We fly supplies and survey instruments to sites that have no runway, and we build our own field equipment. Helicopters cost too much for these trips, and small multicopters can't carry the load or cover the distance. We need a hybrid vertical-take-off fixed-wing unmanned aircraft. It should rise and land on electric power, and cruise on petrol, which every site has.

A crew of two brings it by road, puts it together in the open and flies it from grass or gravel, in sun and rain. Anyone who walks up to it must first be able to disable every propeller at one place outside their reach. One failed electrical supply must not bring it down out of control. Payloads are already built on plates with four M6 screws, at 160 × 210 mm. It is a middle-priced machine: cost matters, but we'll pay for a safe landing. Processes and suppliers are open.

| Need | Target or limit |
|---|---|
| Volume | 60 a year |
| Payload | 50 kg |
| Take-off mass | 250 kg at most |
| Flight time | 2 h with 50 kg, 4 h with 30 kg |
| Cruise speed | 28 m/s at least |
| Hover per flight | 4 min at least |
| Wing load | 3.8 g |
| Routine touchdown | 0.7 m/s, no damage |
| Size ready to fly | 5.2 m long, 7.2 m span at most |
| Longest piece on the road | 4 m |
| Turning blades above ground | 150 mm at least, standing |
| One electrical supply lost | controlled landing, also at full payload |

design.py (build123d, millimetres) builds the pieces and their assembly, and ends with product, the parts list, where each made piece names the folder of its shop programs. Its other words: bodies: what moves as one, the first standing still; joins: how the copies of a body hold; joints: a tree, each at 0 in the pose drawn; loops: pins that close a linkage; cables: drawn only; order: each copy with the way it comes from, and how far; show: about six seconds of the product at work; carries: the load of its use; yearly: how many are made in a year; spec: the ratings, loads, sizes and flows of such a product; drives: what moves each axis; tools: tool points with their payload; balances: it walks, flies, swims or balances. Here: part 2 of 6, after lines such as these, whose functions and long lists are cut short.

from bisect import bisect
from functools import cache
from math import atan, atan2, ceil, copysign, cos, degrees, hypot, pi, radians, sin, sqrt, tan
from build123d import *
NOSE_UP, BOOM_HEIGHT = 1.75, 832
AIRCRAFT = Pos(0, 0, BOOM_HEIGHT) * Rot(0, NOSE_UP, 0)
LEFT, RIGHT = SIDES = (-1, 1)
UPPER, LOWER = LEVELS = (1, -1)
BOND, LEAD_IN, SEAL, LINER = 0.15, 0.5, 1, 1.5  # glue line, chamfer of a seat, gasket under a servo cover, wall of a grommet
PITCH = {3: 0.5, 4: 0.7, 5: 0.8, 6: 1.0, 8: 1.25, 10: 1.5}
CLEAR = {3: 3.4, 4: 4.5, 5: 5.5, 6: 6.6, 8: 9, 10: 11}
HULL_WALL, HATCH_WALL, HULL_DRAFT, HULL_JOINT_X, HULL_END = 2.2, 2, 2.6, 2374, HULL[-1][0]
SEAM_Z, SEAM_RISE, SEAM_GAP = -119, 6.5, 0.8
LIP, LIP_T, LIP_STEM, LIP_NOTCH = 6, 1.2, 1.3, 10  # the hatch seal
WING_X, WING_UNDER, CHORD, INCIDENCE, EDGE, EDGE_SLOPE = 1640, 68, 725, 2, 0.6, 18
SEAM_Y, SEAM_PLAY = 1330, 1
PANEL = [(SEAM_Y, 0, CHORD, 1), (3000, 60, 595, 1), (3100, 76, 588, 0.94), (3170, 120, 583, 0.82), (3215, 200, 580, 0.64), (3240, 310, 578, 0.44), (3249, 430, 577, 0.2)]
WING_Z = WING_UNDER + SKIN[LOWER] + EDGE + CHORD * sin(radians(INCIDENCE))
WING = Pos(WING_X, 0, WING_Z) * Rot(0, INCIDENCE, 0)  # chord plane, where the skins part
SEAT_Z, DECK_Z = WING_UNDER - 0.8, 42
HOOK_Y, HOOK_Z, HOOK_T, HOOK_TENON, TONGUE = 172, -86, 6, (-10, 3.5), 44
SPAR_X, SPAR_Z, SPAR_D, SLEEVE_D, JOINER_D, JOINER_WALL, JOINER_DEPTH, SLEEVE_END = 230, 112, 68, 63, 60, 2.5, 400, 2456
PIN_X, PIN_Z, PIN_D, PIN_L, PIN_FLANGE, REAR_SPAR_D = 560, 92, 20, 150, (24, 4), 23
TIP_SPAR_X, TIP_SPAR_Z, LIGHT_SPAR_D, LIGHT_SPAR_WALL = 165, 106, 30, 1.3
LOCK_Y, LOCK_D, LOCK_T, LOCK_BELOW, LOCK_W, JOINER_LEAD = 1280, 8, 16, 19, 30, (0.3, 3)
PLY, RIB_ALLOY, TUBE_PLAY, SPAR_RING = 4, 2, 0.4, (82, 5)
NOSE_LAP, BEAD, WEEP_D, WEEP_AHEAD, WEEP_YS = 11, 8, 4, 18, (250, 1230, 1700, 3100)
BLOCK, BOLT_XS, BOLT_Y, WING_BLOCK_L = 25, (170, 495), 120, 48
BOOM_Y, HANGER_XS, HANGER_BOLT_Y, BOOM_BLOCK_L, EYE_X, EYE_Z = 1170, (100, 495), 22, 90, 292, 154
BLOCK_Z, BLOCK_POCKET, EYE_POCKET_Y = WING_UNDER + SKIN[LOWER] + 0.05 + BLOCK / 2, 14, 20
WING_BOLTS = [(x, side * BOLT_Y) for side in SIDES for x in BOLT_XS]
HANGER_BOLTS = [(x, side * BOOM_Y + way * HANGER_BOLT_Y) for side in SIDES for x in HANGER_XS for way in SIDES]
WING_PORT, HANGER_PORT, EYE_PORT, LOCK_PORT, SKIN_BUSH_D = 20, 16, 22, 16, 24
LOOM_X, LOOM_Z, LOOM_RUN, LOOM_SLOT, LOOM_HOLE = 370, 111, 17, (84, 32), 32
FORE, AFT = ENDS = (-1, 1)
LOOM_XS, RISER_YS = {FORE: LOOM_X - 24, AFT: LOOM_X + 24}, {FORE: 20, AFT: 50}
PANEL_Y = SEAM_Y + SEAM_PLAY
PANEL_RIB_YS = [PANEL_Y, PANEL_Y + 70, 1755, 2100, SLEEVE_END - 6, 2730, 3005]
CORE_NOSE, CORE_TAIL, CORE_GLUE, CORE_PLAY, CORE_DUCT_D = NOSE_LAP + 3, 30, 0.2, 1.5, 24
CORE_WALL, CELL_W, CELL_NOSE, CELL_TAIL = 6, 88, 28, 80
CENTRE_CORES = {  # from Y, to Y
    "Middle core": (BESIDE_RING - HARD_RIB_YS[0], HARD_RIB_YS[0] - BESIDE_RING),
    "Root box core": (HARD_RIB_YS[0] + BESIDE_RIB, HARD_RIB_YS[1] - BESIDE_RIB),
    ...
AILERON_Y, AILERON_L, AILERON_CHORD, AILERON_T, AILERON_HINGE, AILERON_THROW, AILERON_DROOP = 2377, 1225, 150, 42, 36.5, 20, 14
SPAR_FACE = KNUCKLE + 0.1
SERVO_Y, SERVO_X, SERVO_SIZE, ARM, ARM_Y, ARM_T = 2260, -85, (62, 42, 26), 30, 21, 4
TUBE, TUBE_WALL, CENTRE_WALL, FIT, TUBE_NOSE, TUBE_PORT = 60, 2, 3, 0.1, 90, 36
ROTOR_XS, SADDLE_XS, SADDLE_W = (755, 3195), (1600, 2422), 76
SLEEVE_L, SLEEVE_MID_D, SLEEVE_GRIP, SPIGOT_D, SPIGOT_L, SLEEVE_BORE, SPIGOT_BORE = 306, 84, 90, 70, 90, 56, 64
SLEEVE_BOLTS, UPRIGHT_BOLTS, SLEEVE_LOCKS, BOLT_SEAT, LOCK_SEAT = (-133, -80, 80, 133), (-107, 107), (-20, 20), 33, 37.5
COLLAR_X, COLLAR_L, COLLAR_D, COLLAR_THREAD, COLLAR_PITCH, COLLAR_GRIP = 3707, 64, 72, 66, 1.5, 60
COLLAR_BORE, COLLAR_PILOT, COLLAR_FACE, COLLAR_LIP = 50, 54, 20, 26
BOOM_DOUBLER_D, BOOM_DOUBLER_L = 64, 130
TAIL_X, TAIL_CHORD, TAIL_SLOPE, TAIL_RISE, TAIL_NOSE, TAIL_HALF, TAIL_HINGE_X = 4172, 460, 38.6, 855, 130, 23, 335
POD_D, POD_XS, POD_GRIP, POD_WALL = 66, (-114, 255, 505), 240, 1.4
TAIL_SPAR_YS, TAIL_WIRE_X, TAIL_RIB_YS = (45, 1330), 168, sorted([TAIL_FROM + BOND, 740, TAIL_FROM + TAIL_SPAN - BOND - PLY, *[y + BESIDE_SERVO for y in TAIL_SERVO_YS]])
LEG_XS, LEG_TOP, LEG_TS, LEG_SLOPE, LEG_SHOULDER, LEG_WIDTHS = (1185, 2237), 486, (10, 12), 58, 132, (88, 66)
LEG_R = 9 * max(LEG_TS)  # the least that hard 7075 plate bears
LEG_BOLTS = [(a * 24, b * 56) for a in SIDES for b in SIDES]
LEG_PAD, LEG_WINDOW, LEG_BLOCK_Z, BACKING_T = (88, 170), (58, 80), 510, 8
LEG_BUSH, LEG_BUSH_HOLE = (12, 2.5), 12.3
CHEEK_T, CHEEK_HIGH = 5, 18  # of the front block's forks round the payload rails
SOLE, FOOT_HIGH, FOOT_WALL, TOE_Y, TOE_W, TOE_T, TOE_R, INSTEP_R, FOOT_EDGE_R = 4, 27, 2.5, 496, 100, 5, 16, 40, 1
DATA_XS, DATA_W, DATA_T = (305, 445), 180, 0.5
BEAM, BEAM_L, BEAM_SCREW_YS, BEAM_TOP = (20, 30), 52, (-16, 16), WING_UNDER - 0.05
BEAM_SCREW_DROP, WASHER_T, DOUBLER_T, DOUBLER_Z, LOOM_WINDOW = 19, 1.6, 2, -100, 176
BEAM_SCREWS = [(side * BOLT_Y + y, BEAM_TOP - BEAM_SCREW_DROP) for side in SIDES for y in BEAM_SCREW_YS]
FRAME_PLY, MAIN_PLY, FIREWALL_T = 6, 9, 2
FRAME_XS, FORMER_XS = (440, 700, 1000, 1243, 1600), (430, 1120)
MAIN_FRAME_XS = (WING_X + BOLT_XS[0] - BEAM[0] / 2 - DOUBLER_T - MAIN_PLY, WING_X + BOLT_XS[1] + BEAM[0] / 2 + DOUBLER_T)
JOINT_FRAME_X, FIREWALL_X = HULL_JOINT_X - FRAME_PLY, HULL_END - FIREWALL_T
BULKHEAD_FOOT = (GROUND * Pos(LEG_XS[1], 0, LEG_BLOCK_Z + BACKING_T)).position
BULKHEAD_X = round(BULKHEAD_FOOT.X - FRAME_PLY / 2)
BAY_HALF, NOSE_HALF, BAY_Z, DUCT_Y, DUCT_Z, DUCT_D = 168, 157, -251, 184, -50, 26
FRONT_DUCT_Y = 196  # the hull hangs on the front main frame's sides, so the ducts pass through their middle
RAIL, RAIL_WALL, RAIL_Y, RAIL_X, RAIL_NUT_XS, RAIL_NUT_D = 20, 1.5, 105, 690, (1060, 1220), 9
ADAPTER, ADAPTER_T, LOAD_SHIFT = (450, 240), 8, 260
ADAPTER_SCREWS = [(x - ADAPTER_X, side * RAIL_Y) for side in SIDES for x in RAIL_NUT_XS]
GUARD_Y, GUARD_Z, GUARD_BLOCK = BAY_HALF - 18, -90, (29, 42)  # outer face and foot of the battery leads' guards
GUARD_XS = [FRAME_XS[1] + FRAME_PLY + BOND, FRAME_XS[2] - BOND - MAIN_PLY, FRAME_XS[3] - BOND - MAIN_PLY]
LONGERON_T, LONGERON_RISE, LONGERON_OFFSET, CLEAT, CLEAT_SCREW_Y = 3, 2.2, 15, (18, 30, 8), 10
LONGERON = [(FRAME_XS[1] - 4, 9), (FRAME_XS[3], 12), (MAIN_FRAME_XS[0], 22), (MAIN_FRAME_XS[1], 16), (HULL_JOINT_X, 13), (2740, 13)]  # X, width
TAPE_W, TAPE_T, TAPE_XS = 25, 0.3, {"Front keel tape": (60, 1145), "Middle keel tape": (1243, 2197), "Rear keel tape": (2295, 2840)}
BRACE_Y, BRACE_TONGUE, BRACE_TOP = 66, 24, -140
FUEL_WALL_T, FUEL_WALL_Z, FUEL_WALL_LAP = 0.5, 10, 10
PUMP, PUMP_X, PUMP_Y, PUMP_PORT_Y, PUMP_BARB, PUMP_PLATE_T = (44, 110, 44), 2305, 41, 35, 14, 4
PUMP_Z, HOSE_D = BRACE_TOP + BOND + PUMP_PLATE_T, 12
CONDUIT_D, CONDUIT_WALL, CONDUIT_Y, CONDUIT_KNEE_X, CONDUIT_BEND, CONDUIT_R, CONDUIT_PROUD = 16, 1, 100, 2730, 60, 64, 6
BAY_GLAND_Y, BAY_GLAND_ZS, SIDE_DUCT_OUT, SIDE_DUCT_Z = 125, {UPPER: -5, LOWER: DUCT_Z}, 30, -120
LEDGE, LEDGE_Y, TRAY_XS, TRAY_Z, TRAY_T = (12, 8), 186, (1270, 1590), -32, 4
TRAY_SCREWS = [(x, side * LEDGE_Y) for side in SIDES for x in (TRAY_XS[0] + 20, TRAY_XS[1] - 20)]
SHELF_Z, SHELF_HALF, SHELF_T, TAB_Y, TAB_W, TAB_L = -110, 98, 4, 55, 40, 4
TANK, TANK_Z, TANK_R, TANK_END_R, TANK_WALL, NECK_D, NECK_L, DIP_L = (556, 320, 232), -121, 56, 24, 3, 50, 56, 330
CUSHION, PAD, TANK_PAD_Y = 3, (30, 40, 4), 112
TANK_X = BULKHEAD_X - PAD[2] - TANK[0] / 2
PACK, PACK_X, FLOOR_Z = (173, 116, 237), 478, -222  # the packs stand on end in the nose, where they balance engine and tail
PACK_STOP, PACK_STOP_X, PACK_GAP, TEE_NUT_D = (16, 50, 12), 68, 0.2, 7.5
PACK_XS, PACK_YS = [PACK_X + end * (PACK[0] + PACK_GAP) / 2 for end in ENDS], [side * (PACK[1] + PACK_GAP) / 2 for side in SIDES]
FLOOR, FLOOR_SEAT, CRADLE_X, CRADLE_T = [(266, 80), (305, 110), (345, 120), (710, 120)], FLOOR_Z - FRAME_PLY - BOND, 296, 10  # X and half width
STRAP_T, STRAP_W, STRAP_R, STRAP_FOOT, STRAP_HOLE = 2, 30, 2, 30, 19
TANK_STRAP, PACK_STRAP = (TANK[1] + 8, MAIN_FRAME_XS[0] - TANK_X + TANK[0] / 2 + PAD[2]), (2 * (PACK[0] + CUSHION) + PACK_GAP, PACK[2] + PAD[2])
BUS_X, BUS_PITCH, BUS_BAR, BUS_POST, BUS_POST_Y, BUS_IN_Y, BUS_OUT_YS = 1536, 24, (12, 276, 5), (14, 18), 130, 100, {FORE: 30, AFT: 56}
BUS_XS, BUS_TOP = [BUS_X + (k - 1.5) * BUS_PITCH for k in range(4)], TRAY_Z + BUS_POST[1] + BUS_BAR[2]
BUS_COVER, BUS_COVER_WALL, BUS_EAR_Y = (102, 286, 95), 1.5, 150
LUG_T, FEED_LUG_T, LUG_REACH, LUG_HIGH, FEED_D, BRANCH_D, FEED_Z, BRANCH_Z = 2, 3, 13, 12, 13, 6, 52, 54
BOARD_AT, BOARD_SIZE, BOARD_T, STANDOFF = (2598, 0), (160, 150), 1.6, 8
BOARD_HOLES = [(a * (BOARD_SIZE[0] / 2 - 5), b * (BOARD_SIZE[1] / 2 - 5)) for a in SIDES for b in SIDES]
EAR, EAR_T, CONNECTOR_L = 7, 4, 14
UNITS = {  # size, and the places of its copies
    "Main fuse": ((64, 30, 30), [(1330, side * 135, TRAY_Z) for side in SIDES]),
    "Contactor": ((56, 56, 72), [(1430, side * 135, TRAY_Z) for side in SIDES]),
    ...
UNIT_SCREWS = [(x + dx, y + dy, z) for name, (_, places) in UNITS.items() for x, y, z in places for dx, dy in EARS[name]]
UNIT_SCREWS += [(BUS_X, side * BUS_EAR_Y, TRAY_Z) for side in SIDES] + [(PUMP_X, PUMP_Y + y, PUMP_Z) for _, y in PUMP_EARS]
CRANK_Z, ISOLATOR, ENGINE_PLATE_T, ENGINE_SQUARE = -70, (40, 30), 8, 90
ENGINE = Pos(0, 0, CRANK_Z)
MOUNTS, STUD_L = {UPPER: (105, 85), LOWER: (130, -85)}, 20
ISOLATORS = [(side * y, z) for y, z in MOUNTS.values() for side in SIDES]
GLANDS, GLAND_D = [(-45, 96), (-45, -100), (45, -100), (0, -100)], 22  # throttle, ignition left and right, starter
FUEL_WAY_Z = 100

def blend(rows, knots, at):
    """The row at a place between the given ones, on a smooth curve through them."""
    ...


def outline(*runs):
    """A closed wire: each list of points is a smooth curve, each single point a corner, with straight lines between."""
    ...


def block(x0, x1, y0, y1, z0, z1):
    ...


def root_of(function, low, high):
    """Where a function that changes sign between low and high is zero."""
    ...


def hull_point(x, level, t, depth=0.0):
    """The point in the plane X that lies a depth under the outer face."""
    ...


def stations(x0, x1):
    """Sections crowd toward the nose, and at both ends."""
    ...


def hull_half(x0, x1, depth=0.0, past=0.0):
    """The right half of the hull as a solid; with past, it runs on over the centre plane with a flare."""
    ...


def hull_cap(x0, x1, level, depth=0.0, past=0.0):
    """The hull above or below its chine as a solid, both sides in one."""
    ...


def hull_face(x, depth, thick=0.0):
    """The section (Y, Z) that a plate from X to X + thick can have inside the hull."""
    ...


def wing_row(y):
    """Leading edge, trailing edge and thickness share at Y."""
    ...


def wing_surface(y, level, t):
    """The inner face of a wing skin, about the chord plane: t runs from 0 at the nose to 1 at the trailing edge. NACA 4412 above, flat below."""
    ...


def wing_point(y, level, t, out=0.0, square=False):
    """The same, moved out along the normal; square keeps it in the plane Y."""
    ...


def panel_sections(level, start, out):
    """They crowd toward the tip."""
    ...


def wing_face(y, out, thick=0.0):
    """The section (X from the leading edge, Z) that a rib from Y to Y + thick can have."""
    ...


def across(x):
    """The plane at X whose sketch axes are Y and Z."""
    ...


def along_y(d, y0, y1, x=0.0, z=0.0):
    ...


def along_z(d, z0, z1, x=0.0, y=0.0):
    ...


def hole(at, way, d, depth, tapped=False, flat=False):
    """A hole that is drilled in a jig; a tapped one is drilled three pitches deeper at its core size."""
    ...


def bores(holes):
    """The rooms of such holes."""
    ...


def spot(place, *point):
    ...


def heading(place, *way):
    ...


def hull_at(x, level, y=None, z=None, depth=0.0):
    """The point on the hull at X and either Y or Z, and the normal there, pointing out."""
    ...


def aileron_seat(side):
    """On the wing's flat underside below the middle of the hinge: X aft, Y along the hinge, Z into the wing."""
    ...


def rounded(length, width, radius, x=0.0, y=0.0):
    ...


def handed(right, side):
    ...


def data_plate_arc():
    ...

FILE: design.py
def make_data_plate():
    arc = data_plate_arc()
    with BuildPart() as plate:
        with BuildSketch(Plane.YZ):
            Rectangle(DATA_W, DATA_T, align=(Align.CENTER, Align.MIN))
        revolve(axis=Axis((0, 0, -arc.radius), (0, 1, 0)), revolution_arc=degrees(arc.length / arc.radius))
    return plate.part


# ---------------------------------------------------------------- hull structure

FOOT = (Align.CENTER, Align.CENTER, Align.MIN)
HEAD = (Align.CENTER, Align.CENTER, Align.MAX)
UPWARD, DOWNWARD = (Align.CENTER, Align.MIN), (Align.CENTER, Align.MAX)


def seam_height(x):
    return SEAM_Z + x * tan(radians(SEAM_RISE))


def longeron_place(level):
    """Its middle plane, with the origin between that level's two cleats."""
    return Pos(FIREWALL_X - CLEAT[0] / 2, 0, CRANK_Z + MOUNTS[level][1] + level * LONGERON_OFFSET) * Rot(0, -LONGERON_RISE, 0)


def longeron_at(level, x):
    """Its height, and the Y of its outer and inner edge."""
    end = longeron_place(level).position
    z = end.Z - (end.X - x) * tan(radians(LONGERON_RISE))
    outer = min(hull_point(x, level, root_of(lambda t: hull_point(x, level, t, HULL_WALL + BOND).Z - z - way * LONGERON_T / 2, 0.001, 0.999), HULL_WALL + BOND).Y for way in LEVELS)
    return z, outer, outer - blend(LONGERON, [row[0] for row in LONGERON], min(x, LONGERON[-1][0]))[1]


def cleat_place(level, side):
    """On the axis of an engine mount, with Z toward the longeron."""
    y, z = MOUNTS[level]
    return ENGINE * Pos(FIREWALL_X - CLEAT[0] / 2, side * y, z) * Rot(0, 90 - 90 * level, 0)


def make_longeron(level):
    """Bonded along the skin and into every frame behind the nose frame. At 3.8 g the nose puts 4.5 kN into each at the front main frame: 69 MPa."""
    start, flare, end = LONGERON[0][0], LONGERON[-1][0], FIREWALL_X - 0.5
    run = lambda x: (x - longeron_place(level).position.X) / cos(radians(LONGERON_RISE))
    edge = lambda last, k: [(run(x), longeron_at(level, x)[k]) for x in (start + (last - start) * n / 60 for n in range(61))]
    y = MOUNTS[level][0]
    with BuildPart() as longeron:
        with BuildSketch():
            add(Face(outline(edge(flare, 2), (-CLEAT[0] / 2, y - CLEAT[1] / 2), (run(end), y - CLEAT[1] / 2), edge(end, 1)[::-1])))
            with Locations([(0, y + way * CLEAT_SCREW_Y) for way in SIDES]):
                Circle(CLEAR[4] / 2, mode=Mode.SUBTRACT)
        extrude(amount=LONGERON_T)
    return longeron.part


CLEAT_SEAT = Pos(0, 0, LONGERON_OFFSET) * Rot(0, -LONGERON_RISE, 0) * Pos(0, 0, -LONGERON_T / 2)


def cleat_holes():
    return ([hole((CLEAT[0] / 2, 0, 0), (-1, 0, 0), 8, CLEAT[0] + 3, tapped=True)]
            + [hole(spot(CLEAT_SEAT, 0, way * CLEAT_SCREW_Y, 0), heading(CLEAT_SEAT, 0, 0, -1), 4, 11, tapped=True) for way in SIDES])


def make_engine_cleat():
    """Screwed to a longeron's end. An engine mount's stud clamps the firewall to it."""
    with BuildPart() as cleat:
        with Locations((0, 0, -CLEAT[2])):
            Box(*CLEAT[:2], 2 * LONGERON_OFFSET, align=FOOT)
        split(bisect_by=Plane(CLEAT_SEAT), keep=Keep.BOTTOM)
        add(bores(cleat_holes()), mode=Mode.SUBTRACT)
    return cleat.part


def keel_line(x, depth, half, level=LOWER):
    """Three points (Y, Z) across the keel, or across the deck's ridge."""
    keel, side = hull_point(x, level, 1, depth), hull_point(x, level, root_of(lambda t: hull_point(x, level, t, depth).Y - half, 0.001, 0.999), depth)
    return [(-half, side.Z), (0, keel.Z), (half, side.Z)]


def make_seam_tape(xs, level=LOWER):
    """Laps the seam between the hull's halves."""
    wires = []
    for x in stations(*xs):
        under = keel_line(x, HULL_WALL + 0.05, TAPE_W / 2, level)
        wires.append(Wire.make_polygon([(x, y, z) for y, z in under] + [(x, y, z - level * TAPE_T) for y, z in under[::-1]]))
    with BuildPart() as tape:
        add(Solid.make_loft(wires))
    return tape.part


def frame_face(x, thick):
    """The hull's section, notched for the longerons and the keel's tape."""
    half = TAPE_W / 2 + 0.5
    over_tape = max(keel_line(at, HULL_WALL + TAPE_T + 2 * BOND, half)[0][1] for at in (x, x + thick))
    notches = [Face.make_rect(2 * half, 20, Plane((0, over_tape - 10, 0)))]
    for level in LEVELS * (x > LONGERON[0][0]):
        z, _, inner = longeron_at(level, x + thick / 2)
        high = LONGERON_T + 2 * BOND + thick * tan(radians(LONGERON_RISE))
        notches += [Face.make_rect(60, high, Plane((side * (inner + 29.3), z, 0))) for side in SIDES]
    return hull_face(x, HULL_WALL + BOND, thick).cut(*notches)


def make_bay_frame(x):
    """Open at the top, under the hatch. With wing, power tray, fuel wall and tank head off, and the lead guards and their blocks cut free, the tank slides forward through these frames and lifts out."""
    top, thick = seam_height(x) - 3, MAIN_PLY if x == FRAME_XS[3] else FRAME_PLY
    half, (rim, _) = BAY_HALF if x > RAIL_X else NOSE_HALF, hull_at(x, UPPER, z=seam_height(x), depth=HULL_WALL)
    with BuildPart() as frame:
        with BuildSketch():
            add(frame_face(x, thick))
            with Locations((0, top)):
                Rectangle(600, 400, align=UPWARD, mode=Mode.SUBTRACT)
            if x < FLOOR[-1][0]:
                edge = [(FLOOR[-1][1] + 1, FLOOR_SEAT), (half, FLOOR_SEAT + 70), (half, top)]
                Polygon(*edge, *[(-y, z) for y, z in edge[::-1]], align=None, mode=Mode.SUBTRACT)
            else:
                with Locations((0, BAY_Z)):
                    RectangleRounded(2 * half, 400, 25, align=UPWARD, mode=Mode.SUBTRACT)
            with Locations([(side * rim.Y, rim.Z) for side in SIDES]):
                Circle(LIP_NOTCH, mode=Mode.SUBTRACT)
            if x > RAIL_X:
                with Locations([(side * RAIL_Y, BAY_Z) for side in SIDES]):
                    Rectangle(RAIL + 2 * BOND, 2 * (RAIL + BOND), mode=Mode.SUBTRACT)
            if x >= FRAME_XS[3]:
                with Locations([(side * LEDGE_Y, TRAY_Z - TRAY_T - LEDGE[1] / 2) for side in SIDES]):
                    Rectangle(LEDGE[0] + 2 * BOND, LEDGE[1] + 2 * BOND, mode=Mode.SUBTRACT)
            if x == FRAME_XS[0]:
                with Locations([(side * HOOK_Y, HOOK_Z) for side in SIDES]):
                    Rectangle(HOOK_T + 3, 16, align=DOWNWARD, mode=Mode.SUBTRACT)
            else:
                with Locations([(side * (half + SIDE_DUCT_OUT), SIDE_DUCT_Z) for side in SIDES]):
                    Circle(DUCT_D / 2, mode=Mode.SUBTRACT)
        extrude(amount=thick)
    return frame.part


def make_hatch_former(x):
    """Its two tapered tongues reach down between the lips of the seal."""
    seam = seam_height(x + FRAME_PLY) + LIP + 1
    half = hull_at(x, UPPER, z=seam, depth=HULL_WALL + LIP_T)[0].Y - 1
    with BuildPart() as former:
        with BuildSketch():
            add(hull_face(x, HATCH_WALL + BOND, FRAME_PLY))
            add(hull_face(x, 32, FRAME_PLY), mode=Mode.SUBTRACT)
            with Locations((0, seam)):
                Rectangle(600, 400, align=DOWNWARD, mode=Mode.SUBTRACT)
            for side in SIDES:
                Polygon(*[(side * (half - y), seam + z) for y, z in ((9, -TONGUE), (0, 0), (36, 40), (40, 40), (40, -TONGUE))][::side], align=None)
            if x < FRAME_XS[0]:
                with Locations([(side * HOOK_Y, HOOK_Z + sum(HOOK_TENON) / 2) for side in SIDES]):
                    Rectangle(HOOK_T + 2 * BOND, HOOK_TENON[1] - HOOK_TENON[0] + 2 * BOND, mode=Mode.SUBTRACT)
        extrude(amount=FRAME_PLY)
    return former.part


def make_hatch_hook():
    """Passes through the front former; its sloping nose lies under the edge of the nose frame's slot, at the origin."""
    back, (low, high) = FORMER_XS[0] - FRAME_XS[0], HOOK_TENON
    with BuildPart() as hook:
        with BuildSketch():
            Polygon((back, low), (back + FRAME_PLY + 11, low), (back + FRAME_PLY + 11, high - 11), (back + FRAME_PLY, high), (back, high), align=None)
            with Locations((back - 3, (low + high) / 2)):
                Rectangle(6, 22)
        extrude(amount=HOOK_T)
    return hook.part


def strap_hole_y(width):
    return width / 2 + STRAP_T + STRAP_HOLE


def main_frame_face(x, thick, setback=0):
    with BuildSketch(mode=Mode.PRIVATE) as ring:
        add(frame_face(x, thick))
        with Locations((0, SEAT_Z)):
            Rectangle(600, 400, align=UPWARD, mode=Mode.SUBTRACT)
        with Locations((0, TANK_Z)):
            RectangleRounded(TANK[1] + 2 * CUSHION, TANK[2] + 2 * CUSHION, TANK_R + CUSHION, mode=Mode.SUBTRACT)
        with Locations((0, LOOM_RUN + 10 + setback)):
            RectangleRounded(LOOM_WINDOW + 2 * setback, 80, 10 + setback, align=DOWNWARD, mode=Mode.SUBTRACT)
        with Locations(BEAM_SCREWS + [(side * strap_hole_y(TANK_STRAP[0]), TANK_Z) for side in SIDES]):
            Circle(CLEAR[6] / 2, mode=Mode.SUBTRACT)
        with Locations([(side * (FRONT_DUCT_Y if x < TANK_X else DUCT_Y), DUCT_Z) for side in SIDES]):
            Circle(DUCT_D / 2 + setback, mode=Mode.SUBTRACT)
    return ring.sketch


def make_main_frame(x):
    """Rings the tank, and hangs from the wing by its doubler."""
    face = main_frame_face(x, MAIN_PLY)
    with BuildPart() as frame:
        extrude(face, MAIN_PLY)
    return frame.part


DOUBLER_XS = (MAIN_FRAME_XS[0] + MAIN_PLY, MAIN_FRAME_XS[1] - DOUBLER_T)


def make_frame_doubler(x):
    """Bonded between a main frame and its wing beams, and down both sides."""
    face = main_frame_face(x, DOUBLER_T, setback=2)  # cables bear on the plywood only
    with BuildPart() as doubler:
        extrude(face, DOUBLER_T)
        split(bisect_by=Plane.ZX.offset(DOUBLER_Z), keep=Keep.TOP)
    return doubler.part


def make_fuel_wall():
    """Bedded in fuel-proof sealant on the tray frame, it stands higher than the tank and caps the hollow rails. The nearest fuel joint is 630 behind it."""
    with BuildPart() as wall:
        with BuildSketch():
            with Locations((0, FUEL_WALL_Z)):
                RectangleRounded(2 * (BAY_HALF + FUEL_WALL_LAP), FUEL_WALL_Z - BAY_Z + FUEL_WALL_LAP, 35, align=DOWNWARD)
            with Locations([(side * RAIL_Y, BAY_Z - RAIL / 2) for side in SIDES]):
                RectangleRounded(RAIL + FUEL_WALL_LAP, RAIL + FUEL_WALL_LAP, 5)
        extrude(amount=FUEL_WALL_T)
    return wall.part


def make_leg_bulkhead():
    """Stands on the rear leg's backing plate, and stops the tank."""
    with BuildPart() as bulkhead:
        with BuildSketch():
            add(frame_face(BULKHEAD_X, FRAME_PLY))
            with Locations((0, SEAT_Z)):
                Rectangle(600, 400, align=UPWARD, mode=Mode.SUBTRACT)
            with Locations((0, BULKHEAD_FOOT.Z + BOND)):
                Rectangle(LEG_PAD[1] + 2, 60, align=DOWNWARD, mode=Mode.SUBTRACT)
            with Locations((0, TANK_Z + 24)):
                RectangleRounded(300, 143, 40, align=UPWARD, mode=Mode.SUBTRACT)
            with Locations([(y, TANK_Z - 50) for y in (-120, 0, 120)]):
                Circle(30, mode=Mode.SUBTRACT)
            with Locations([(side * DUCT_Y, DUCT_Z) for side in SIDES]):
                Circle(DUCT_D / 2, mode=Mode.SUBTRACT)
        extrude(amount=FRAME_PLY)
    return bulkhead.part


BAY_GLANDS = [(side * BAY_GLAND_Y, z) for z in BAY_GLAND_ZS.values() for side in SIDES]


def make_joint_frame(x):
    """Two stand face to face, where hull sides and tail cones meet, and hold the leg plate's tongues. The front one is a sealed wall between fuel and avionics."""
    with BuildPart() as frame:
        with BuildSketch():
            add(frame_face(x, FRAME_PLY))
            if x < HULL_JOINT_X:
                with Locations((0, SEAT_Z)):
                    Rectangle(600, 400, align=UPWARD, mode=Mode.SUBTRACT)
                with Locations(BAY_GLANDS):
                    Circle(DUCT_D / 2, mode=Mode.SUBTRACT)
                with Locations((CONDUIT_Y, CRANK_Z + FUEL_WAY_Z)):
                    Circle(CONDUIT_D / 2 + BOND, mode=Mode.SUBTRACT)
            else:
                with Locations((0, SHELF_Z)):
                    RectangleRounded(300, 150, 40, align=UPWARD, mode=Mode.SUBTRACT)
                with Locations((0, SHELF_Z - 26)):
                    RectangleRounded(280, 80, 38, align=DOWNWARD, mode=Mode.SUBTRACT)
                with Locations([(side * TAB_Y, SHELF_Z) for side in SIDES]):
                    Rectangle(TAB_W + 2 * BOND, 2 * (SHELF_T + BOND), mode=Mode.SUBTRACT)
            with Locations([(side * BRACE_Y, leg_plate_top(x + FRAME_PLY / 2) - BACKING_T / 2) for side in SIDES]):
                Rectangle(BRACE_TONGUE + 2 * BOND, BACKING_T + 3 * BOND, mode=Mode.SUBTRACT)
        extrude(amount=FRAME_PLY)
    return frame.part


def make_firewall():
    with BuildPart() as wall:
        with BuildSketch():
            add(hull_face(FIREWALL_X, HULL_WALL + BOND, FIREWALL_T))
            with Locations([(y, z + CRANK_Z) for y, z in ISOLATORS]):
                Circle(CLEAR[8] / 2, mode=Mode.SUBTRACT)
            with Locations([(y, z + CRANK_Z) for y, z in GLANDS]):
                Circle(GLAND_D / 2 + 2, mode=Mode.SUBTRACT)
            with Locations((0, CRANK_Z + FUEL_WAY_Z)):
                Circle(CONDUIT_D / 2 + BOND, mode=Mode.SUBTRACT)
            with Locations([(side * TAB_Y, SHELF_Z - SHELF_T / 2) for side in SIDES]):
                Rectangle(TAB_W + 2 * BOND, SHELF_T + 2 * BOND, mode=Mode.SUBTRACT)
        extrude(amount=FIREWALL_T)
    return wall.part


CONDUIT_WAY = [(JOINT_FRAME_X - CONDUIT_PROUD, CONDUIT_Y), (CONDUIT_KNEE_X, CONDUIT_Y), (CONDUIT_KNEE_X + CONDUIT_Y / tan(radians(CONDUIT_BEND)), 0), (HULL_END + CONDUIT_PROUD, 0)]


def make_fuel_conduit():
    """Shrouds the pressure hose from wall to wall of the avionics bay. Its aft end is packed with fire sealant, so a leak runs out by the pump's bay."""
    with BuildPart() as conduit:
        with BuildLine():
            FilletPolyline(*CONDUIT_WAY, radius=CONDUIT_R)
        with BuildSketch(Plane(CONDUIT_WAY[0], z_dir=(1, 0, 0))):
            Circle(CONDUIT_D / 2)
            Circle(CONDUIT_D / 2 - CONDUIT_WALL, mode=Mode.SUBTRACT)
        sweep()
    return conduit.part


def beam_holes():
    return ([hole((0, 0, BEAM[1] / 2), (0, 0, -1), 10, BEAM[1] + 3, tapped=True)]
            + [hole((BEAM[0] / 2, y, BEAM[1] / 2 - BEAM_SCREW_DROP), (-1, 0, 0), 6, BEAM[0] + 2, tapped=True) for y in BEAM_SCREW_YS])


def make_wing_beam():
    with BuildPart() as beam:
        Box(BEAM[0], BEAM_L, BEAM[1])
        add(bores(beam_holes()), mode=Mode.SUBTRACT)
    return beam.part


def rail_holes():
    """For rivet nuts, in the open between packs and power tray: the payload is lowered there, slid aft and screwed down from above."""
    return [hole((x - RAIL_X, 0, RAIL / 2), (0, 0, -1), RAIL_NUT_D, 5) for x in RAIL_NUT_XS]


def make_payload_rail():
    with BuildPart() as rail:
        with BuildSketch(Plane.YZ):
            RectangleRounded(RAIL, RAIL, 2 * RAIL_WALL)
            RectangleRounded(RAIL - 2 * RAIL_WALL, RAIL - 2 * RAIL_WALL, RAIL_WALL, mode=Mode.SUBTRACT)
        extrude(amount=FRAME_XS[4] + FRAME_PLY - RAIL_X)
        add(bores(rail_holes()), mode=Mode.SUBTRACT)
    return rail.part


def payload_adapter_holes():
    """Recessed below for the rail nuts' flanges, and tapped further aft for the load."""
    through = [hole((x, y, ADAPTER_T), (0, 0, -1), CLEAR[6], ADAPTER_T + 1) for x, y in ADAPTER_SCREWS]
    recesses = [hole((x, y, 0), (0, 0, 1), 14, 1.1, flat=True) for x, y in ADAPTER_SCREWS]
    return through + recesses + tapped_through([(x + LOAD_SHIFT, y) for x, y in ADAPTER_SCREWS], 6, ADAPTER_T)


def make_payload_adapter():
    """Lies on both rails. 50 kg thrown up at 1 g bend it to 186 MPa at its recessed rear screws."""
    with BuildPart() as adapter:
        with BuildSketch():
            RectangleRounded(*ADAPTER, 10)
            with Locations([(end * 105, 0) for end in ENDS]):
                RectangleRounded(180, 176, 14, mode=Mode.SUBTRACT)
        extrude(amount=ADAPTER_T)
        add(bores(payload_adapter_holes()), mode=Mode.SUBTRACT)
    return adapter.part


def make_lead_guard():
    """Screens the battery leads from the payload. They cross over its low front end, and turn in over its low rear end."""
    x0, x1 = GUARD_XS[0], GUARD_XS[-1] + MAIN_PLY
    with BuildPart() as guard:
        with BuildSketch():
            Polygon((x0, GUARD_Z), (x1, GUARD_Z), (x1, -26), (1200, -26), (1200, 12), (1008, 12), (764, 82), (757, 40), (x0, 40), align=None)
        extrude(amount=FRAME_PLY)
    return guard.part


def make_guard_block():
    """Glued to a frame's face, it holds a guard inboard of the leads."""
    with BuildPart() as spacer:
        Box(*GUARD_BLOCK, MAIN_PLY, align=FOOT)
    return spacer.part


def ledge_holes():
    return [hole((x, 0, 0), (0, 0, -1), 4, LEDGE[1] + 2, tapped=True) for x, _ in TRAY_SCREWS[:2]]


def make_tray_ledge():
    with BuildPart() as ledge:
        add(block(FRAME_XS[3] - 3, FRAME_XS[4] + FRAME_PLY + 4, -LEDGE[0] / 2, LEDGE[0] / 2, -LEDGE[1], 0))
        add(bores(ledge_holes()), mode=Mode.SUBTRACT)
    return ledge.part


PACK_SCREWS = [(PACK_X + end * strap_hole_y(PACK_STRAP[0]), y) for y in PACK_YS for end in ENDS]
PACK_STOPS = [Pos(PACK_X + end * PACK_STOP_X, side * (PACK[1] + PACK_GAP / 2 + CUSHION + PACK_STOP[0] / 2)) * Rot(0, 0, 90 * side) for side in SIDES for end in ENDS]


def make_floor_cradle():
    """Bears the battery floor's front end. Its rim follows the tapering nose, and is notched for the keel's tape."""
    x0, x1, half = CRADLE_X, CRADLE_X + CRADLE_T, TAPE_W / 2 + 0.5
    over_tape = keel_line(x0, HULL_WALL + TAPE_T + 2 * BOND, half)[0][1]
    with BuildPart() as cradle:
        add(hull_cap(x0 - 60, x1 + 60, LOWER, HULL_WALL + FIT))
        add(block(x0, x1, -BAY_HALF, BAY_HALF, FLOOR_SEAT - 100, FLOOR_SEAT), mode=Mode.INTERSECT)
        add(block(x0, x1, -half, half, over_tape - 20, over_tape), mode=Mode.SUBTRACT)
    return cradle.part


def make_battery_floor():
    with BuildPart() as floor:
        with BuildSketch():
            Polygon(*[(x, -y) for x, y in FLOOR], *FLOOR[::-1], align=None)
            with Locations(PACK_STOPS):
                Rectangle(*PACK_STOP[:2])
            with Locations(PACK_SCREWS):
                Circle(TEE_NUT_D / 2 + FIT, mode=Mode.SUBTRACT)
            with Locations([(x, y) for x in PACK_XS for y in PACK_YS]):
                SlotOverall(120, 50, mode=Mode.SUBTRACT)
        extrude(amount=FRAME_PLY)
    return floor.part


def make_pack_stop():
    with BuildPart() as stop:
        Box(*PACK_STOP, align=FOOT)
    return stop.part


def make_strap(width, depth):
    """A hat over the tank's end or a pair of packs; its feet lie on Z = 0."""
    a, b = width / 2, width / 2 + STRAP_T
    half = [(b + STRAP_FOOT, 0), (b + STRAP_FOOT, STRAP_T), (b, STRAP_T), (b, depth + STRAP_T)]
    with BuildPart() as strap:
        with BuildSketch(Plane.YZ) as section:
            Polygon((a, depth), (a, 0), *half, *[(-y, z) for y, z in half[::-1]], (-a, 0), (-a, depth), align=None)
            for y, z, r in ((a, depth, STRAP_R), (b, STRAP_T, STRAP_R), (a, 0, STRAP_R + STRAP_T), (b, depth + STRAP_T, STRAP_R + STRAP_T)):
                fillet([v for v in section.vertices() if hypot(abs(v.X) - y, v.Y - z) < 0.01], r)
        extrude(amount=STRAP_W / 2, both=True)
        with Locations([(0, side * strap_hole_y(width)) for side in SIDES]):
            Cylinder(CLEAR[6] / 2, 4 * STRAP_T, mode=Mode.SUBTRACT)
    return strap.part


def tapped_through(points, d, thick):
    return [hole((x, y, thick), (0, 0, -1), d, thick + 2 * PITCH[d], tapped=True) for x, y, *_ in points]


def under_units(level):
    """Lightening windows."""
    return [rounded(length - 12, width - 14, 6, x, y) for (length, width, _), places in UNITS.values() for x, y, z in places if z == level]


def unit_holes(level, thick):
    return tapped_through([p for p in UNIT_SCREWS if p[2] == level], 4, thick)


def tray_holes():
    return unit_holes(TRAY_Z, TRAY_T)


BUS_POSTS = [(x, side * BUS_POST_Y) for x in BUS_XS for side in SIDES]

def make_power_tray():
    with BuildPart() as tray:
        with BuildSketch():
            with Locations((sum(TRAY_XS) / 2, 0)):
                RectangleRounded(TRAY_XS[1] - TRAY_XS[0], 2 * LEDGE_Y + 14, 10)
            add([*[rounded(90, 60, 14, 1427, side * 72) for side in SIDES], rounded(84, 224, 14, BUS_X - 4), *under_units(TRAY_Z)], mode=Mode.SUBTRACT)
            add([rounded(116, 52, 14, sum(TRAY_XS) / 2 + end * 69, side * (LEDGE_Y + 7)) for end in ENDS for side in SIDES], mode=Mode.SUBTRACT)  # three feet a side
            with Locations(TRAY_SCREWS + BUS_POSTS):
                Circle(CLEAR[4] / 2, mode=Mode.SUBTRACT)
        extrude(amount=TRAY_T)
        add(bores(tray_holes()), mode=Mode.SUBTRACT)
    return tray.part


STANDOFFS = [(BOARD_AT[0] + x, BOARD_AT[1] + y) for x, y in BOARD_HOLES]


def shelf_holes():
    return unit_holes(SHELF_Z, SHELF_T) + tapped_through(STANDOFFS, 3, SHELF_T)


def make_avionics_shelf():
    x0, x1 = HULL_JOINT_X + FRAME_PLY + BOND, FIREWALL_X - BOND
    with BuildPart() as shelf:
        with BuildSketch():
            with Locations(((x0 + x1) / 2, 0)):
                Rectangle(x1 - x0, 2 * SHELF_HALF)
                with Locations([((FIREWALL_T - TAB_L) / 2, side * TAB_Y) for side in SIDES]):
                    Rectangle(TAB_L + x1 - x0 + FIREWALL_T, TAB_W)
            with Locations(BOARD_AT):
                RectangleRounded(BOARD_SIZE[0] - 24, BOARD_SIZE[1] - 30, 12, mode=Mode.SUBTRACT)
            add([*under_units(SHELF_Z), rounded(36, 60, 8, x1 - 28), *[rounded(84, 36, 12, x1, side * SHELF_HALF) for side in SIDES]], mode=Mode.SUBTRACT)
        extrude(amount=SHELF_T)
        add(bores(shelf_holes()), mode=Mode.SUBTRACT)
    return shelf.part


def pump_plate_holes():
    return unit_holes(PUMP_Z, PUMP_PLATE_T)


def make_pump_plate():
    """Lies across both leg braces, over the drains of the bay behind the tank."""
    y0, y1 = -BRACE_Y - MAIN_PLY / 2, PUMP_Y + PUMP[1] / 2 + 2 * EAR
    with BuildPart() as plate:
        with BuildSketch():
            with Locations((PUMP_X, (y0 + y1) / 2)):
                RectangleRounded(PUMP[0], y1 - y0, 4)
                RectangleRounded(PUMP[0] - 16, 64, 6, mode=Mode.SUBTRACT)
        extrude(amount=PUMP_PLATE_T)
        add(bores(pump_plate_holes()), mode=Mode.SUBTRACT)
    return plate.part


def bus_bar_holes():
    return (tapped_through([(0, side * y) for side in SIDES for y in BUS_OUT_YS.values()], 5, BUS_BAR[2])
            + [hole((0, side * y, BUS_BAR[2]), (0, 0, -1), CLEAR[d], BUS_BAR[2] + 1) for side in SIDES for y, d in ((BUS_IN_Y, 6), (BUS_POST_Y, 4))])


def make_bus_bar():
    with BuildPart() as bar:
        Box(*BUS_BAR, align=FOOT)
        add(bores(bus_bar_holes()), mode=Mode.SUBTRACT)
    return bar.part


def make_bus_cover():
    """Keeps fingers and dropped tools off the bars; its slots drop over the cables."""
    length, width, high = BUS_COVER
    slots = [(FORE, BUS_IN_Y + way * LUG_REACH, FEED_D, FEED_Z) for way in SIDES] + [(AFT, y + LUG_REACH, BRANCH_D, BRANCH_Z) for y in BUS_OUT_YS.values()]
    with BuildPart() as cover:
        extrude(rounded(length, width, 5), high, dir=(0, 0, 1))
        with BuildSketch():
            SlotCenterToCenter(2 * BUS_EAR_Y, 20, rotation=90)
            with GridLocations(0, 2 * BUS_EAR_Y, 1, 2):
                Circle(CLEAR[4] / 2, mode=Mode.SUBTRACT)
        extrude(amount=EAR_T)
        extrude(rounded(length - 2 * BUS_COVER_WALL, width - 2 * BUS_COVER_WALL, 5 - BUS_COVER_WALL), high - BUS_COVER_WALL, dir=(0, 0, 1), mode=Mode.SUBTRACT)
        add([block(0, end * length, side * (y - d / 2 - 0.4), side * (y + d / 2 + 0.4), 0, z - TRAY_Z + d / 2 + 1) for end, y, d, z in slots for side in SIDES], mode=Mode.SUBTRACT)
    return cover.part


NECK = Pos(TANK[0] / 2 - 25, 0, TANK[2] / 2 - 25) * Rot(0, 45, 0) * Pos(0, 0, NECK_L)  # aft, away from the 89 V bus


def tank_body(wall):
    with BuildPart(mode=Mode.PRIVATE) as body:
        with BuildSketch(Plane.YZ):
            RectangleRounded(TANK[1] - 2 * wall, TANK[2] - 2 * wall, TANK_R - wall)
        extrude(amount=TANK[0] / 2 - wall, both=True)
        ends = body.edges().group_by(Axis.X)
        fillet(ends[0] + ends[-1], TANK_END_R - wall)
        neck = along_z(NECK_D - 2 * wall, -NECK_L, -wall)
        add(NECK * neck.fillet(7 - wall, neck.edges().sort_by(Axis.Z)[-1:]))
        fillet([e for e in body.edges() if e.geom_type in (GeomType.BSPLINE, GeomType.ELLIPSE)], 3 + wall)
    return body.part


def tank_holes():
    """Its only opening lies above the fuel."""
    return [hole(NECK.position, heading(NECK, 0, 0, -1), NECK_D - 16, 8, flat=True)]


def make_fuel_tank():
    outside, inside = tank_body(0), tank_body(TANK_WALL)
    with BuildPart() as tank:
        add(outside)
        add(inside, mode=Mode.SUBTRACT)
        add(bores(tank_holes()), mode=Mode.SUBTRACT)
    return tank.part


# ---------------------------------------------------------------- legs

def leg_runs(t):
    """Half the flat top, and the length of the blade down to the foot's sole, for a plate so thick."""
    flat = LEG_SHOULDER - (LEG_R + t) * tan(radians(LEG_SLOPE / 2))
    return flat, (LEG_TOP - t - SOLE - LEG_R * (1 - cos(radians(LEG_SLOPE)))) / sin(radians(LEG_SLOPE))


def leg_shoulder(t):
    return Pos(0, leg_runs(t)[0], LEG_TOP - t - LEG_R)


def strip(near, far, length):
    return Face(Wire.make_polygon([(-near / 2, 0), (near / 2, 0), (far / 2, length), (-far / 2, length)]))


def leg_blade(t, grow=0.0):
    place = leg_shoulder(t) * Rot(-LEG_SLOPE, 0, 0) * Pos(0, 0, LEG_R - grow)
    return Solid.extrude(place * strip(*[width + 2 * grow for width in LEG_WIDTHS], leg_runs(t)[1] + grow), heading(place, 0, 0, t + 2 * grow))


def leg_holes(t):
    return [hole((x, y, LEG_TOP), (0, 0, -1), CLEAR[6], t + 1) for x, y in LEG_BOLTS]


def make_leg_arch(t):
    """The rear arch carries up to 70% of the weight, and is the thicker."""
    wide, shoulder = LEG_WIDTHS[0], leg_shoulder(t)
    with BuildPart() as arch:
        add(block(-wide / 2, wide / 2, 0, shoulder.position.Y, LEG_TOP - t, LEG_TOP))
        revolve(shoulder * Pos(0, 0, LEG_R + t / 2) * Face.make_rect(wide, t, Plane.XZ), Axis(shoulder.position, (-1, 0, 0)), LEG_SLOPE)
        add(leg_blade(t))
        mirror(about=Plane.XZ)
        add(bores(leg_holes(t)), mode=Mode.SUBTRACT)
    return arch.part


def make_foot(t):
    """A flat wedge that flares toward its toe. The blade's end is bonded in its slot, and stands on the sole."""
    slope = radians(LEG_SLOPE)
    outer = lambda z: LEG_SHOULDER + (LEG_TOP - z) / tan(slope)
    heel = lambda z: outer(z) - (t + FOOT_WALL) / sin(slope)
    ankle, half = outer(FOOT_HIGH) + FOOT_WALL, LEG_WIDTHS[1] / 2 + FOOT_WALL
    edge = [(half + 0.6, heel(FOOT_HIGH) - 1), (half + 0.6, ankle + 10), (TOE_W / 2, TOE_Y)]
    with BuildPart() as foot:
        with BuildSketch(Plane.YZ) as side:
            Polygon((heel(0), 0), (TOE_Y + 1, 0), (TOE_Y + 1, TOE_T), (ankle + 22, 0.6 * FOOT_HIGH), (ankle, FOOT_HIGH), (heel(FOOT_HIGH), FOOT_HIGH), align=None)
            fillet(side.vertices().group_by(Axis.Y)[-2], INSTEP_R)
        extrude(amount=TOE_W, both=True)
        with BuildSketch() as plan:
            Polygon(*edge, *[(-x, y) for x, y in edge[::-1]], align=None)
            fillet(plan.vertices().sort_by(Axis.Y)[2:], TOE_R)
        extrude(amount=FOOT_HIGH, mode=Mode.INTERSECT)
        fillet(foot.edges(), FOOT_EDGE_R)
        add(leg_blade(t, BOND), mode=Mode.SUBTRACT)
    return foot.part


def make_leg_packing(x, inside):
    """Fills between the belly and the arch, or inside between the belly and the backing plate. The front block forks round the payload rails, and is bonded to their flanks."""
    half = hull_half(x - 80, x + 100, HULL_WALL + BOND if inside else -BOND / 2)
    place, shoulders = Pos(-x, 0, 0) * AIRCRAFT, inside and x < WING_X
    belly, reach = place * half.fuse(half.mirror(Plane.XZ)), RAIL_Y + RAIL / 2 + CHEEK_T
    slot = [(RAIL / 2 + BOND, -FIT), (RAIL / 2 + BOND, CHEEK_HIGH - LEAD_IN), (RAIL / 2 + BOND + 2 * LEAD_IN, CHEEK_HIGH + LEAD_IN)]
    with BuildPart() as packing:
        with BuildSketch(Plane.XY.offset(LEG_TOP)):
            RectangleRounded(LEG_PAD[0], 2 * reach if shoulders else LEG_PAD[1], 10)
            if inside:
                RectangleRounded(*LEG_WINDOW, 10, mode=Mode.SUBTRACT)
            with Locations(LEG_BOLTS):
                Circle(LEG_BUSH_HOLE / 2, mode=Mode.SUBTRACT)
        extrude(amount=LEG_BLOCK_Z - LEG_TOP)
        if shoulders:
            add([block(10 - LEG_PAD[0] / 2, LEG_PAD[0] / 2 - 10, side * (LEG_PAD[1] / 2 + 0.5), side * reach, LEG_TOP, LEG_BLOCK_Z + 2 * RAIL) for side in SIDES])
            split(bisect_by=Plane(place * Pos(0, 0, BAY_Z - RAIL + CHEEK_HIGH)), keep=Keep.BOTTOM)
            with BuildSketch(Plane(place * across(x).location)):
                with Locations([(side * RAIL_Y, BAY_Z - RAIL) for side in SIDES]):
                    Polygon(*slot, *[(-y, z) for y, z in slot[::-1]], align=None)
            extrude(amount=LEG_PAD[0], both=True, mode=Mode.SUBTRACT)
        add(belly, mode=Mode.INTERSECT if inside else Mode.SUBTRACT)
    return packing.part


def backing_holes():
    return tapped_through(LEG_BOLTS, 6, BACKING_T)


def make_backing_plate():
    with BuildPart() as plate:
        with BuildSketch():
            RectangleRounded(*LEG_PAD, 10)
            RectangleRounded(*LEG_WINDOW, 10, mode=Mode.SUBTRACT)
        extrude(amount=BACKING_T)
        add(bores(backing_holes()), mode=Mode.SUBTRACT)
    return plate.part


def leg_plate_top(x):
    return BULKHEAD_FOOT.Z + (x - BULKHEAD_FOOT.X) * tan(radians(NOSE_UP))


def make_leg_plate():
    """The rear leg's backing plate reaches aft into both joint frames: 370 N m of drag is 3 kN there and at the bulkhead."""
    shoulder, end = JOINT_FRAME_X - BULKHEAD_FOOT.X - 0.4, HULL_JOINT_X + FRAME_PLY - BULKHEAD_FOOT.X
    half = [(0, LEG_PAD[1] / 2), (LEG_PAD[0] / 2, LEG_PAD[1] / 2), (shoulder, BRACE_Y + BRACE_TONGUE / 2), (end, BRACE_Y + BRACE_TONGUE / 2),
            (end, BRACE_Y - BRACE_TONGUE / 2), (0, BRACE_Y - BRACE_TONGUE / 2)]
    with BuildPart() as plate:
        with BuildSketch():
            RectangleRounded(*LEG_PAD, 10)
            for side in SIDES:
                Polygon(*[(x, side * y) for x, y in half][::-side], align=None)
            RectangleRounded(*LEG_WINDOW, 10, mode=Mode.SUBTRACT)
        extrude(amount=BACKING_T)
        add(bores(backing_holes()), mode=Mode.SUBTRACT)
    return plate.part


def make_leg_brace():
    """Stands on an arm of the leg plate, and boxes bulkhead and joint frame together."""
    x0, x1 = BULKHEAD_X + FRAME_PLY + BOND, JOINT_FRAME_X - BOND
    with BuildPart() as brace:
        with BuildSketch():
            Polygon((x0, leg_plate_top(x0) + BOND), (x1, leg_plate_top(x1) + BOND), (x1, BRACE_TOP), (x0, BRACE_TOP), align=None)
            with Locations(((x0 + x1) / 2, (leg_plate_top(x1) + BRACE_TOP) / 2)):
                Circle(22, mode=Mode.SUBTRACT)
        extrude(amount=MAIN_PLY)
    return brace.part


# ---------------------------------------------------------------- wing structure

def make_tube(d, wall, length, holes=()):
    """Along X from 0."""
    with BuildPart() as tube:
        with BuildSketch(Plane.YZ):
            Circle(d / 2)
            Circle(d / 2 - wall, mode=Mode.SUBTRACT)
        extrude(amount=length)
        if holes:
            add(bores(holes), mode=Mode.SUBTRACT)
    return tube.part


def side_through(x, d, over=40):
    return hole((x, over, 0), (0, -1, 0), d, 2 * over, flat=d > 25)


SLEEVE_XS = {FORE: SADDLE_XS[0] - SLEEVE_L / 2 - 0.5, AFT: SADDLE_XS[-1] + SLEEVE_L / 2 + 0.5}
SLEEVE_STOP = SLEEVE_L / 2 - SLEEVE_GRIP
BOOM_SPANS = {
    "Front boom": (ROTOR_XS[0] - TUBE_NOSE, SLEEVE_XS[FORE] - SLEEVE_STOP - 0.3),
    "Centre boom": (SLEEVE_XS[FORE] + SLEEVE_STOP + 0.3, SLEEVE_XS[AFT] - SLEEVE_STOP - 0.3),
    "Rear boom": (SLEEVE_XS[AFT] + SLEEVE_STOP + 0.3, COLLAR_X - COLLAR_L / 2),
    "Tail boom": (COLLAR_X + COLLAR_LIP + FIT, TAIL_X + POD_XS[0] + POD_GRIP),
}


def boom_holes(x0, x1):
    holes = [side_through(middle + x - x0, 6.1) for middle in SLEEVE_XS.values() for x in SLEEVE_BOLTS]
    holes += [hole((middle + x - x0, 0, TUBE), (0, 0, -1), 6.1, 2 * TUBE) for middle in SLEEVE_XS.values() for x in UPRIGHT_BOLTS]
    holes += [side_through(x - x0, TUBE_PORT) for x in ROTOR_XS]
    holes += loom_holes(x0, TUBE)
    return [h for h in holes if 0 < h["at"].X < x1 - x0]


def loom_holes(x0, d):
    return [hole((WING_X + x - x0, 0, d / 2), (0, 0, -1), LOOM_HOLE, 20, flat=True) for x in LOOM_XS.values()]


BOOM_DOUBLER_X = WING_X + LOOM_X - BOOM_DOUBLER_L / 2
TUBES = {  # diameter, wall, length, holes
    "Main spar": (SPAR_D, (SPAR_D - JOINER_D) / 2, 2 * SEAM_Y, []),
    "Rear spar": (REAR_SPAR_D, (REAR_SPAR_D - PIN_D) / 2, 2 * SEAM_Y, [hole((SEAM_Y + side * LOCK_Y, 0, -REAR_SPAR_D / 2), (0, 0, 1), LOCK_D + 0.2, 6) for side in SIDES]),
    "Wing joiner": (JOINER_D - TUBE_PLAY, JOINER_WALL - TUBE_PLAY / 2, 2 * JOINER_DEPTH, []),
    "Outer spar": (SLEEVE_D, (SLEEVE_D - JOINER_D) / 2, SLEEVE_END - PANEL_Y, []),
    "Tip spar": (LIGHT_SPAR_D, LIGHT_SPAR_WALL, PANEL_RIB_YS[-1] + PLY - PANEL_RIB_YS[3], []),
    "Tail spar": (LIGHT_SPAR_D, LIGHT_SPAR_WALL, TAIL_SPAR_YS[1] - TAIL_SPAR_YS[0], []),
    **{name: (TUBE, CENTRE_WALL if name == "Centre boom" else TUBE_WALL, x1 - x0, boom_holes(x0, x1)) for name, (x0, x1) in BOOM_SPANS.items()},
    # Bonded over the centre boom's loom holes, where 880 N m then give 130 MPa
    "Boom doubler": (BOOM_DOUBLER_D, (BOOM_DOUBLER_D - TUBE - TUBE_PLAY) / 2, BOOM_DOUBLER_L, loom_holes(BOOM_DOUBLER_X, BOOM_DOUBLER_D)),
    # Takes a leg bolt's preload from the arch to the backing plate, past the plastics between
    "Leg bush": (*LEG_BUSH, LEG_BLOCK_Z - LEG_TOP, []),
}


def make_wing_joiner():
    """Bonded into the outer wing, and undrilled: at 3.8 g the seam's 1,660 N m give 290 MPa. The wing is locked at its torsion pin."""
    d, wall, length, _ = TUBES["Wing joiner"]
    with BuildPart() as joiner:
        with BuildSketch():
            Polygon((0, d / 2 - wall), (length, d / 2 - wall), (length, d / 2), (JOINER_LEAD[1], d / 2), (0, d / 2 - JOINER_LEAD[0]), align=None)
        revolve(axis=Axis.X)
    return joiner.part


def make_spar_ring():
    """Bonded to a hardpoint rib's face and to the spar, whose torque then passes at 3.2 MPa."""
    with BuildPart() as ring:
        with BuildSketch():
            Circle(SPAR_RING[0] / 2)
            Circle((SPAR_D + TUBE_PLAY) / 2, mode=Mode.SUBTRACT)
        extrude(amount=SPAR_RING[1])
    return ring.part


def make_skin_bush():
    """Let into the lower skin and a tenth thicker, so that a wing or hanger bolt clamps metal only."""
    with BuildPart() as bush:
        with BuildSketch():
            Circle(SKIN_BUSH_D / 2 - BOND)
            Circle(CLEAR[10] / 2, mode=Mode.SUBTRACT)
        extrude(amount=BLOCK_Z - BLOCK / 2 - BEAM_TOP)
    return bush.part


def rib_face(y, thick):
    """The wing's section, cut back for the nose tape."""
    return wing_face(y, -BOND, thick).cut(Face.make_rect(2 * CORE_NOSE, 100, Plane((wing_row(y)[0], WING_Z, 0))))


def make_nose_tape(y0, y1):
    """Laps the seam inside the wing's leading edge; the skins close on it wet."""
    def ring(y):
        runs = [[wing_point(abs(y) * (y0 > 0), level, sqrt(NOSE_LAP / CHORD) * k / 8, -depth, square=True) for k in range(9)] for depth in (0.08, 0.08 + TAPE_T) for level in LEVELS]
        up, down, inner_up, inner_down = ([Vector(p.X, y, p.Z) for p in run] for run in runs)
        return outline(up[::-1], down, inner_down[::-1], inner_up)

    with BuildPart() as tape:
        add(Solid.make_loft([ring(y0), ring(y1)], ruled=True))
    return tape.part


def make_panel_tape(side):
    right = make_nose_tape(PANEL_Y, PANEL[1][0])
    with BuildPart() as tape:
        add(handed(right, side))
    return tape.part


def make_edge_bead(y0, y1, side=RIGHT):
    """Fills the trailing edge between the skins, which close on it wet."""
    def wedge(y):
        station = y * (y0 > 0)
        nose, tail, _ = wing_row(station)
        corners = [wing_point(station, level, sqrt(1 - ahead / (tail - nose)), -0.08, square=True) for level in LEVELS for ahead in (BEAD, 0)[::level]]
        return Wire.make_polygon([(p.X, y, p.Z) for p in corners])

    with BuildPart() as bead:
        add(handed(Solid.make_loft([wedge(y0), wedge(y1)], ruled=True), side))
    return bead.part


@cache
def right_tip_bead():
    start, tip, wires = PANEL_RIB_YS[-1] + PLY + BOND, PANEL[-1][0], []
    for up, down in zip(*[panel_sections(level, start, -BOND) for level in LEVELS]):
        wires.append(outline(up, down[:0:-1] + up[:1]))
    ys = [start + (tip - BEAD - start) * sin(k * pi / 24) for k in range(-1, 13)]
    hollow = Face(outline([(wing_row(y + BEAD * k / len(ys))[0] + BEAD / 2, y) for k, y in enumerate(ys)], (wing_row(tip)[1] - BEAD, ys[-1]), (wing_row(start)[1] - BEAD, ys[0])))
    with BuildPart() as bead:
        add(Solid.make_loft(wires))
        extrude(hollow, 100, both=True, mode=Mode.SUBTRACT)
    return bead.part


def make_tip_bead(side):
    """The same round the tip, from the last rib's nose to its end."""
    right = right_tip_bead()
    with BuildPart() as bead:
        add(handed(right, side))
    return bead.part


def rib_middle(y, x):
    """Middle Z and height of the room inside the wing."""
    nose, tail, _ = wing_row(y)
    top, bottom = (spot(WING, *wing_surface(y, level, sqrt((x - nose) / (tail - nose)))).Z for level in LEVELS)
    return (top + bottom) / 2, top - bottom


def make_centre_rib(hard):
    """Plywood, or in aluminium beside the hardpoints."""
    with BuildPart() as rib:
        with BuildSketch():
            add(rib_face(0, 0))
            with Locations((CHORD, WING_UNDER)):
                Rectangle(50, 50, mode=Mode.SUBTRACT)
            for x, z, d in ((SPAR_X, SPAR_Z, SPAR_D + TUBE_PLAY), (PIN_X, PIN_Z, REAR_SPAR_D + 2 * BOND), (55, 101, 36), (136, 109, 40), (294, 102, 40), (455, 104, 32), (610, 87, 18)):
                with Locations((x, z)):
                    Circle(d / 2, mode=Mode.SUBTRACT)
            with Locations((LOOM_X, LOOM_Z)):
                SlotOverall(*LOOM_SLOT, mode=Mode.SUBTRACT)
            if hard:
                with Locations([(x, BLOCK_Z) for x in {*BOLT_XS, *HANGER_XS}] + [(EYE_X, EYE_Z - BLOCK / 2)]):
                    Circle(CLEAR[6] / 2, mode=Mode.SUBTRACT)
        extrude(amount=RIB_ALLOY if hard else PLY)
    return rib.part


def before_aileron_spar(y):
    """A glue line ahead of it, from the centre wing's leading edge."""
    seat = aileron_seat(RIGHT)
    web, along = spot(seat, -SPAR_FACE - PLY - BOND, 0, 0), heading(seat, 0, 1, 0)
    return web.X + (y - web.Y) * along.X / along.Y - WING_X


def make_panel_rib(y):
    nose, tail, _ = wing_row(y + PLY)
    end = before_aileron_spar(y + PLY) if abs(y - AILERON_Y) < AILERON_L / 2 else tail - 22
    rounds = [(SPAR_X, SPAR_Z, SLEEVE_D + TUBE_PLAY)] * (y < SLEEVE_END) + [(PIN_X, PIN_Z, PIN_D + FIT)] * (y < PANEL_RIB_YS[2])
    rounds += [(TIP_SPAR_X, TIP_SPAR_Z, LIGHT_SPAR_D + 2 * BOND)] * (y >= PANEL_RIB_YS[3])
    for x in [nose + 55, 294] + [SPAR_X] * (y > SLEEVE_END) + [LOOM_XS[FORE], LOOM_XS[AFT] + 4] * (y > PANEL_Y):
        z, high = rib_middle(y, x)
        wired = x > 300 and y < SERVO_Y
        rounds.append((x, z + 6 * wired, min(round(high) - (48 if wired else 24), 40)))
    with BuildPart() as rib:
        with BuildSketch():
            add(rib_face(y, PLY))
            with Locations((end + 200, WING_UNDER)):
                Rectangle(400, 400, mode=Mode.SUBTRACT)
            for x, z, d in rounds:
                with Locations((x, z)):
                    Circle(d / 2, mode=Mode.SUBTRACT)
            if y == PANEL_Y:
                with Locations((LOOM_X, LOOM_Z)):
                    SlotOverall(*LOOM_SLOT, mode=Mode.SUBTRACT)
        extrude(amount=PLY)
    return rib.part


# The cores line the skins all over, and tie them together with a web every 88 mm at most: they then buckle only at a strain of about 0.8%.
# At 3.8 g they strain 0.3% (355 MPa in the spar), and sun that heats a white skin by 40 K adds 0.36%.
def core_wire(station, y, start, end, depth=CORE_GLUE, count=24):
    """The section so deep inside the skins, between two X."""
    runs = []
    for level in LEVELS:
        point = lambda t: spot(WING, *wing_point(station, level, t, -depth, square=True)) + Vector(-WING_X, y - station, 0)
        first, last = (root_of(lambda t: point(t).X - x, 0.01, 1) for x in (start, end))
        runs.append([point(first + (last - first) * k / count) for k in range(count + 1)][::level])
    return outline(*runs)


def cells(start, end, *solid):
    """From X and to X of a core's hollow cells. solid: X and width of each band that stays, round a spar or as a web."""
    edges = [start, *[x + way * wide / 2 for x, wide in solid for way in ENDS], end]
    found = []
    for a, b in zip(edges[::2], edges[1::2]):
        count = ceil((b - a + CORE_WALL) / (CELL_W + CORE_WALL)) if b - a > CELL_NOSE else 0
        found += [(a + k * (b - a + CORE_WALL) / count, a + (k + 1) * (b - a + CORE_WALL) / count - CORE_WALL) for k in range(count)]
    return found


def make_centre_core(name):
    """About its own middle. It is bored for both spars and the loom, and notched for what lies in its bay."""
    y0, y1 = CENTRE_CORES[name]
    half, middle = (y1 - y0) / 2, (y0 + y1) / 2
    end = PIN_X - LOCK_W / 2 - CORE_PLAY if y0 < LOCK_Y < y1 else CHORD - CORE_TAIL
    notch = lambda x, wide, z0, z1: block(x - wide / 2, x + wide / 2, -half, half, z0, z1)
    rooms = [along_y(d + TUBE_PLAY, -half, half, x, z) for x, z, d in ((SPAR_X, SPAR_Z, SPAR_D), (PIN_X, PIN_Z, REAR_SPAR_D))]
    for bolts, port in ((WING_BOLTS, WING_PORT), (HANGER_BOLTS, HANGER_PORT)):
        inside = [(x, y - middle) for x, y in bolts if y0 < y < y1]
        rooms += [along_z(port + 2 * CORE_PLAY, 0, 200, x, y) for x, y in inside]
        rooms += [notch(x, BLOCK + 2 * CORE_PLAY, 0, BLOCK_Z + BLOCK / 2 + CORE_PLAY) for x in dict(inside)]
    if y0 < BOOM_Y < y1:
        rooms.append(notch(EYE_X, EYE_PORT + 9, EYE_Z - BLOCK - CORE_PLAY, 200))
    if y0 < BOOM_Y < y1 or y0 < 0:
        rooms.append(notch(LOOM_X, LOOM_SLOT[0] - 2, 0, LOOM_Z))
    if "box" not in name:
        bands = [(SPAR_X, SPAR_D + 2 * CORE_WALL), *[(LOOM_X + way * (CELL_W + CORE_WALL) / 2, CORE_WALL) for way in ENDS], (PIN_X, LOCK_W + 2 * (CORE_PLAY + CORE_WALL))]
        rooms += [Solid.extrude(Face(core_wire(0, -half, *cell, CORE_WALL, 6)), (0, 2 * half, 0)) for cell in cells(CELL_NOSE, CHORD - CELL_TAIL, *bands)]
    with BuildPart() as core:
        extrude(Face(core_wire(0, -half, CORE_NOSE, end)), 2 * half, dir=(0, 1, 0))
        with BuildSketch(Plane.XZ):
            with Locations((LOOM_X, LOOM_Z)):
                SlotOverall(*LOOM_SLOT)
        extrude(amount=half, both=True, mode=Mode.SUBTRACT)
        add(rooms, mode=Mode.SUBTRACT)
    return core.part
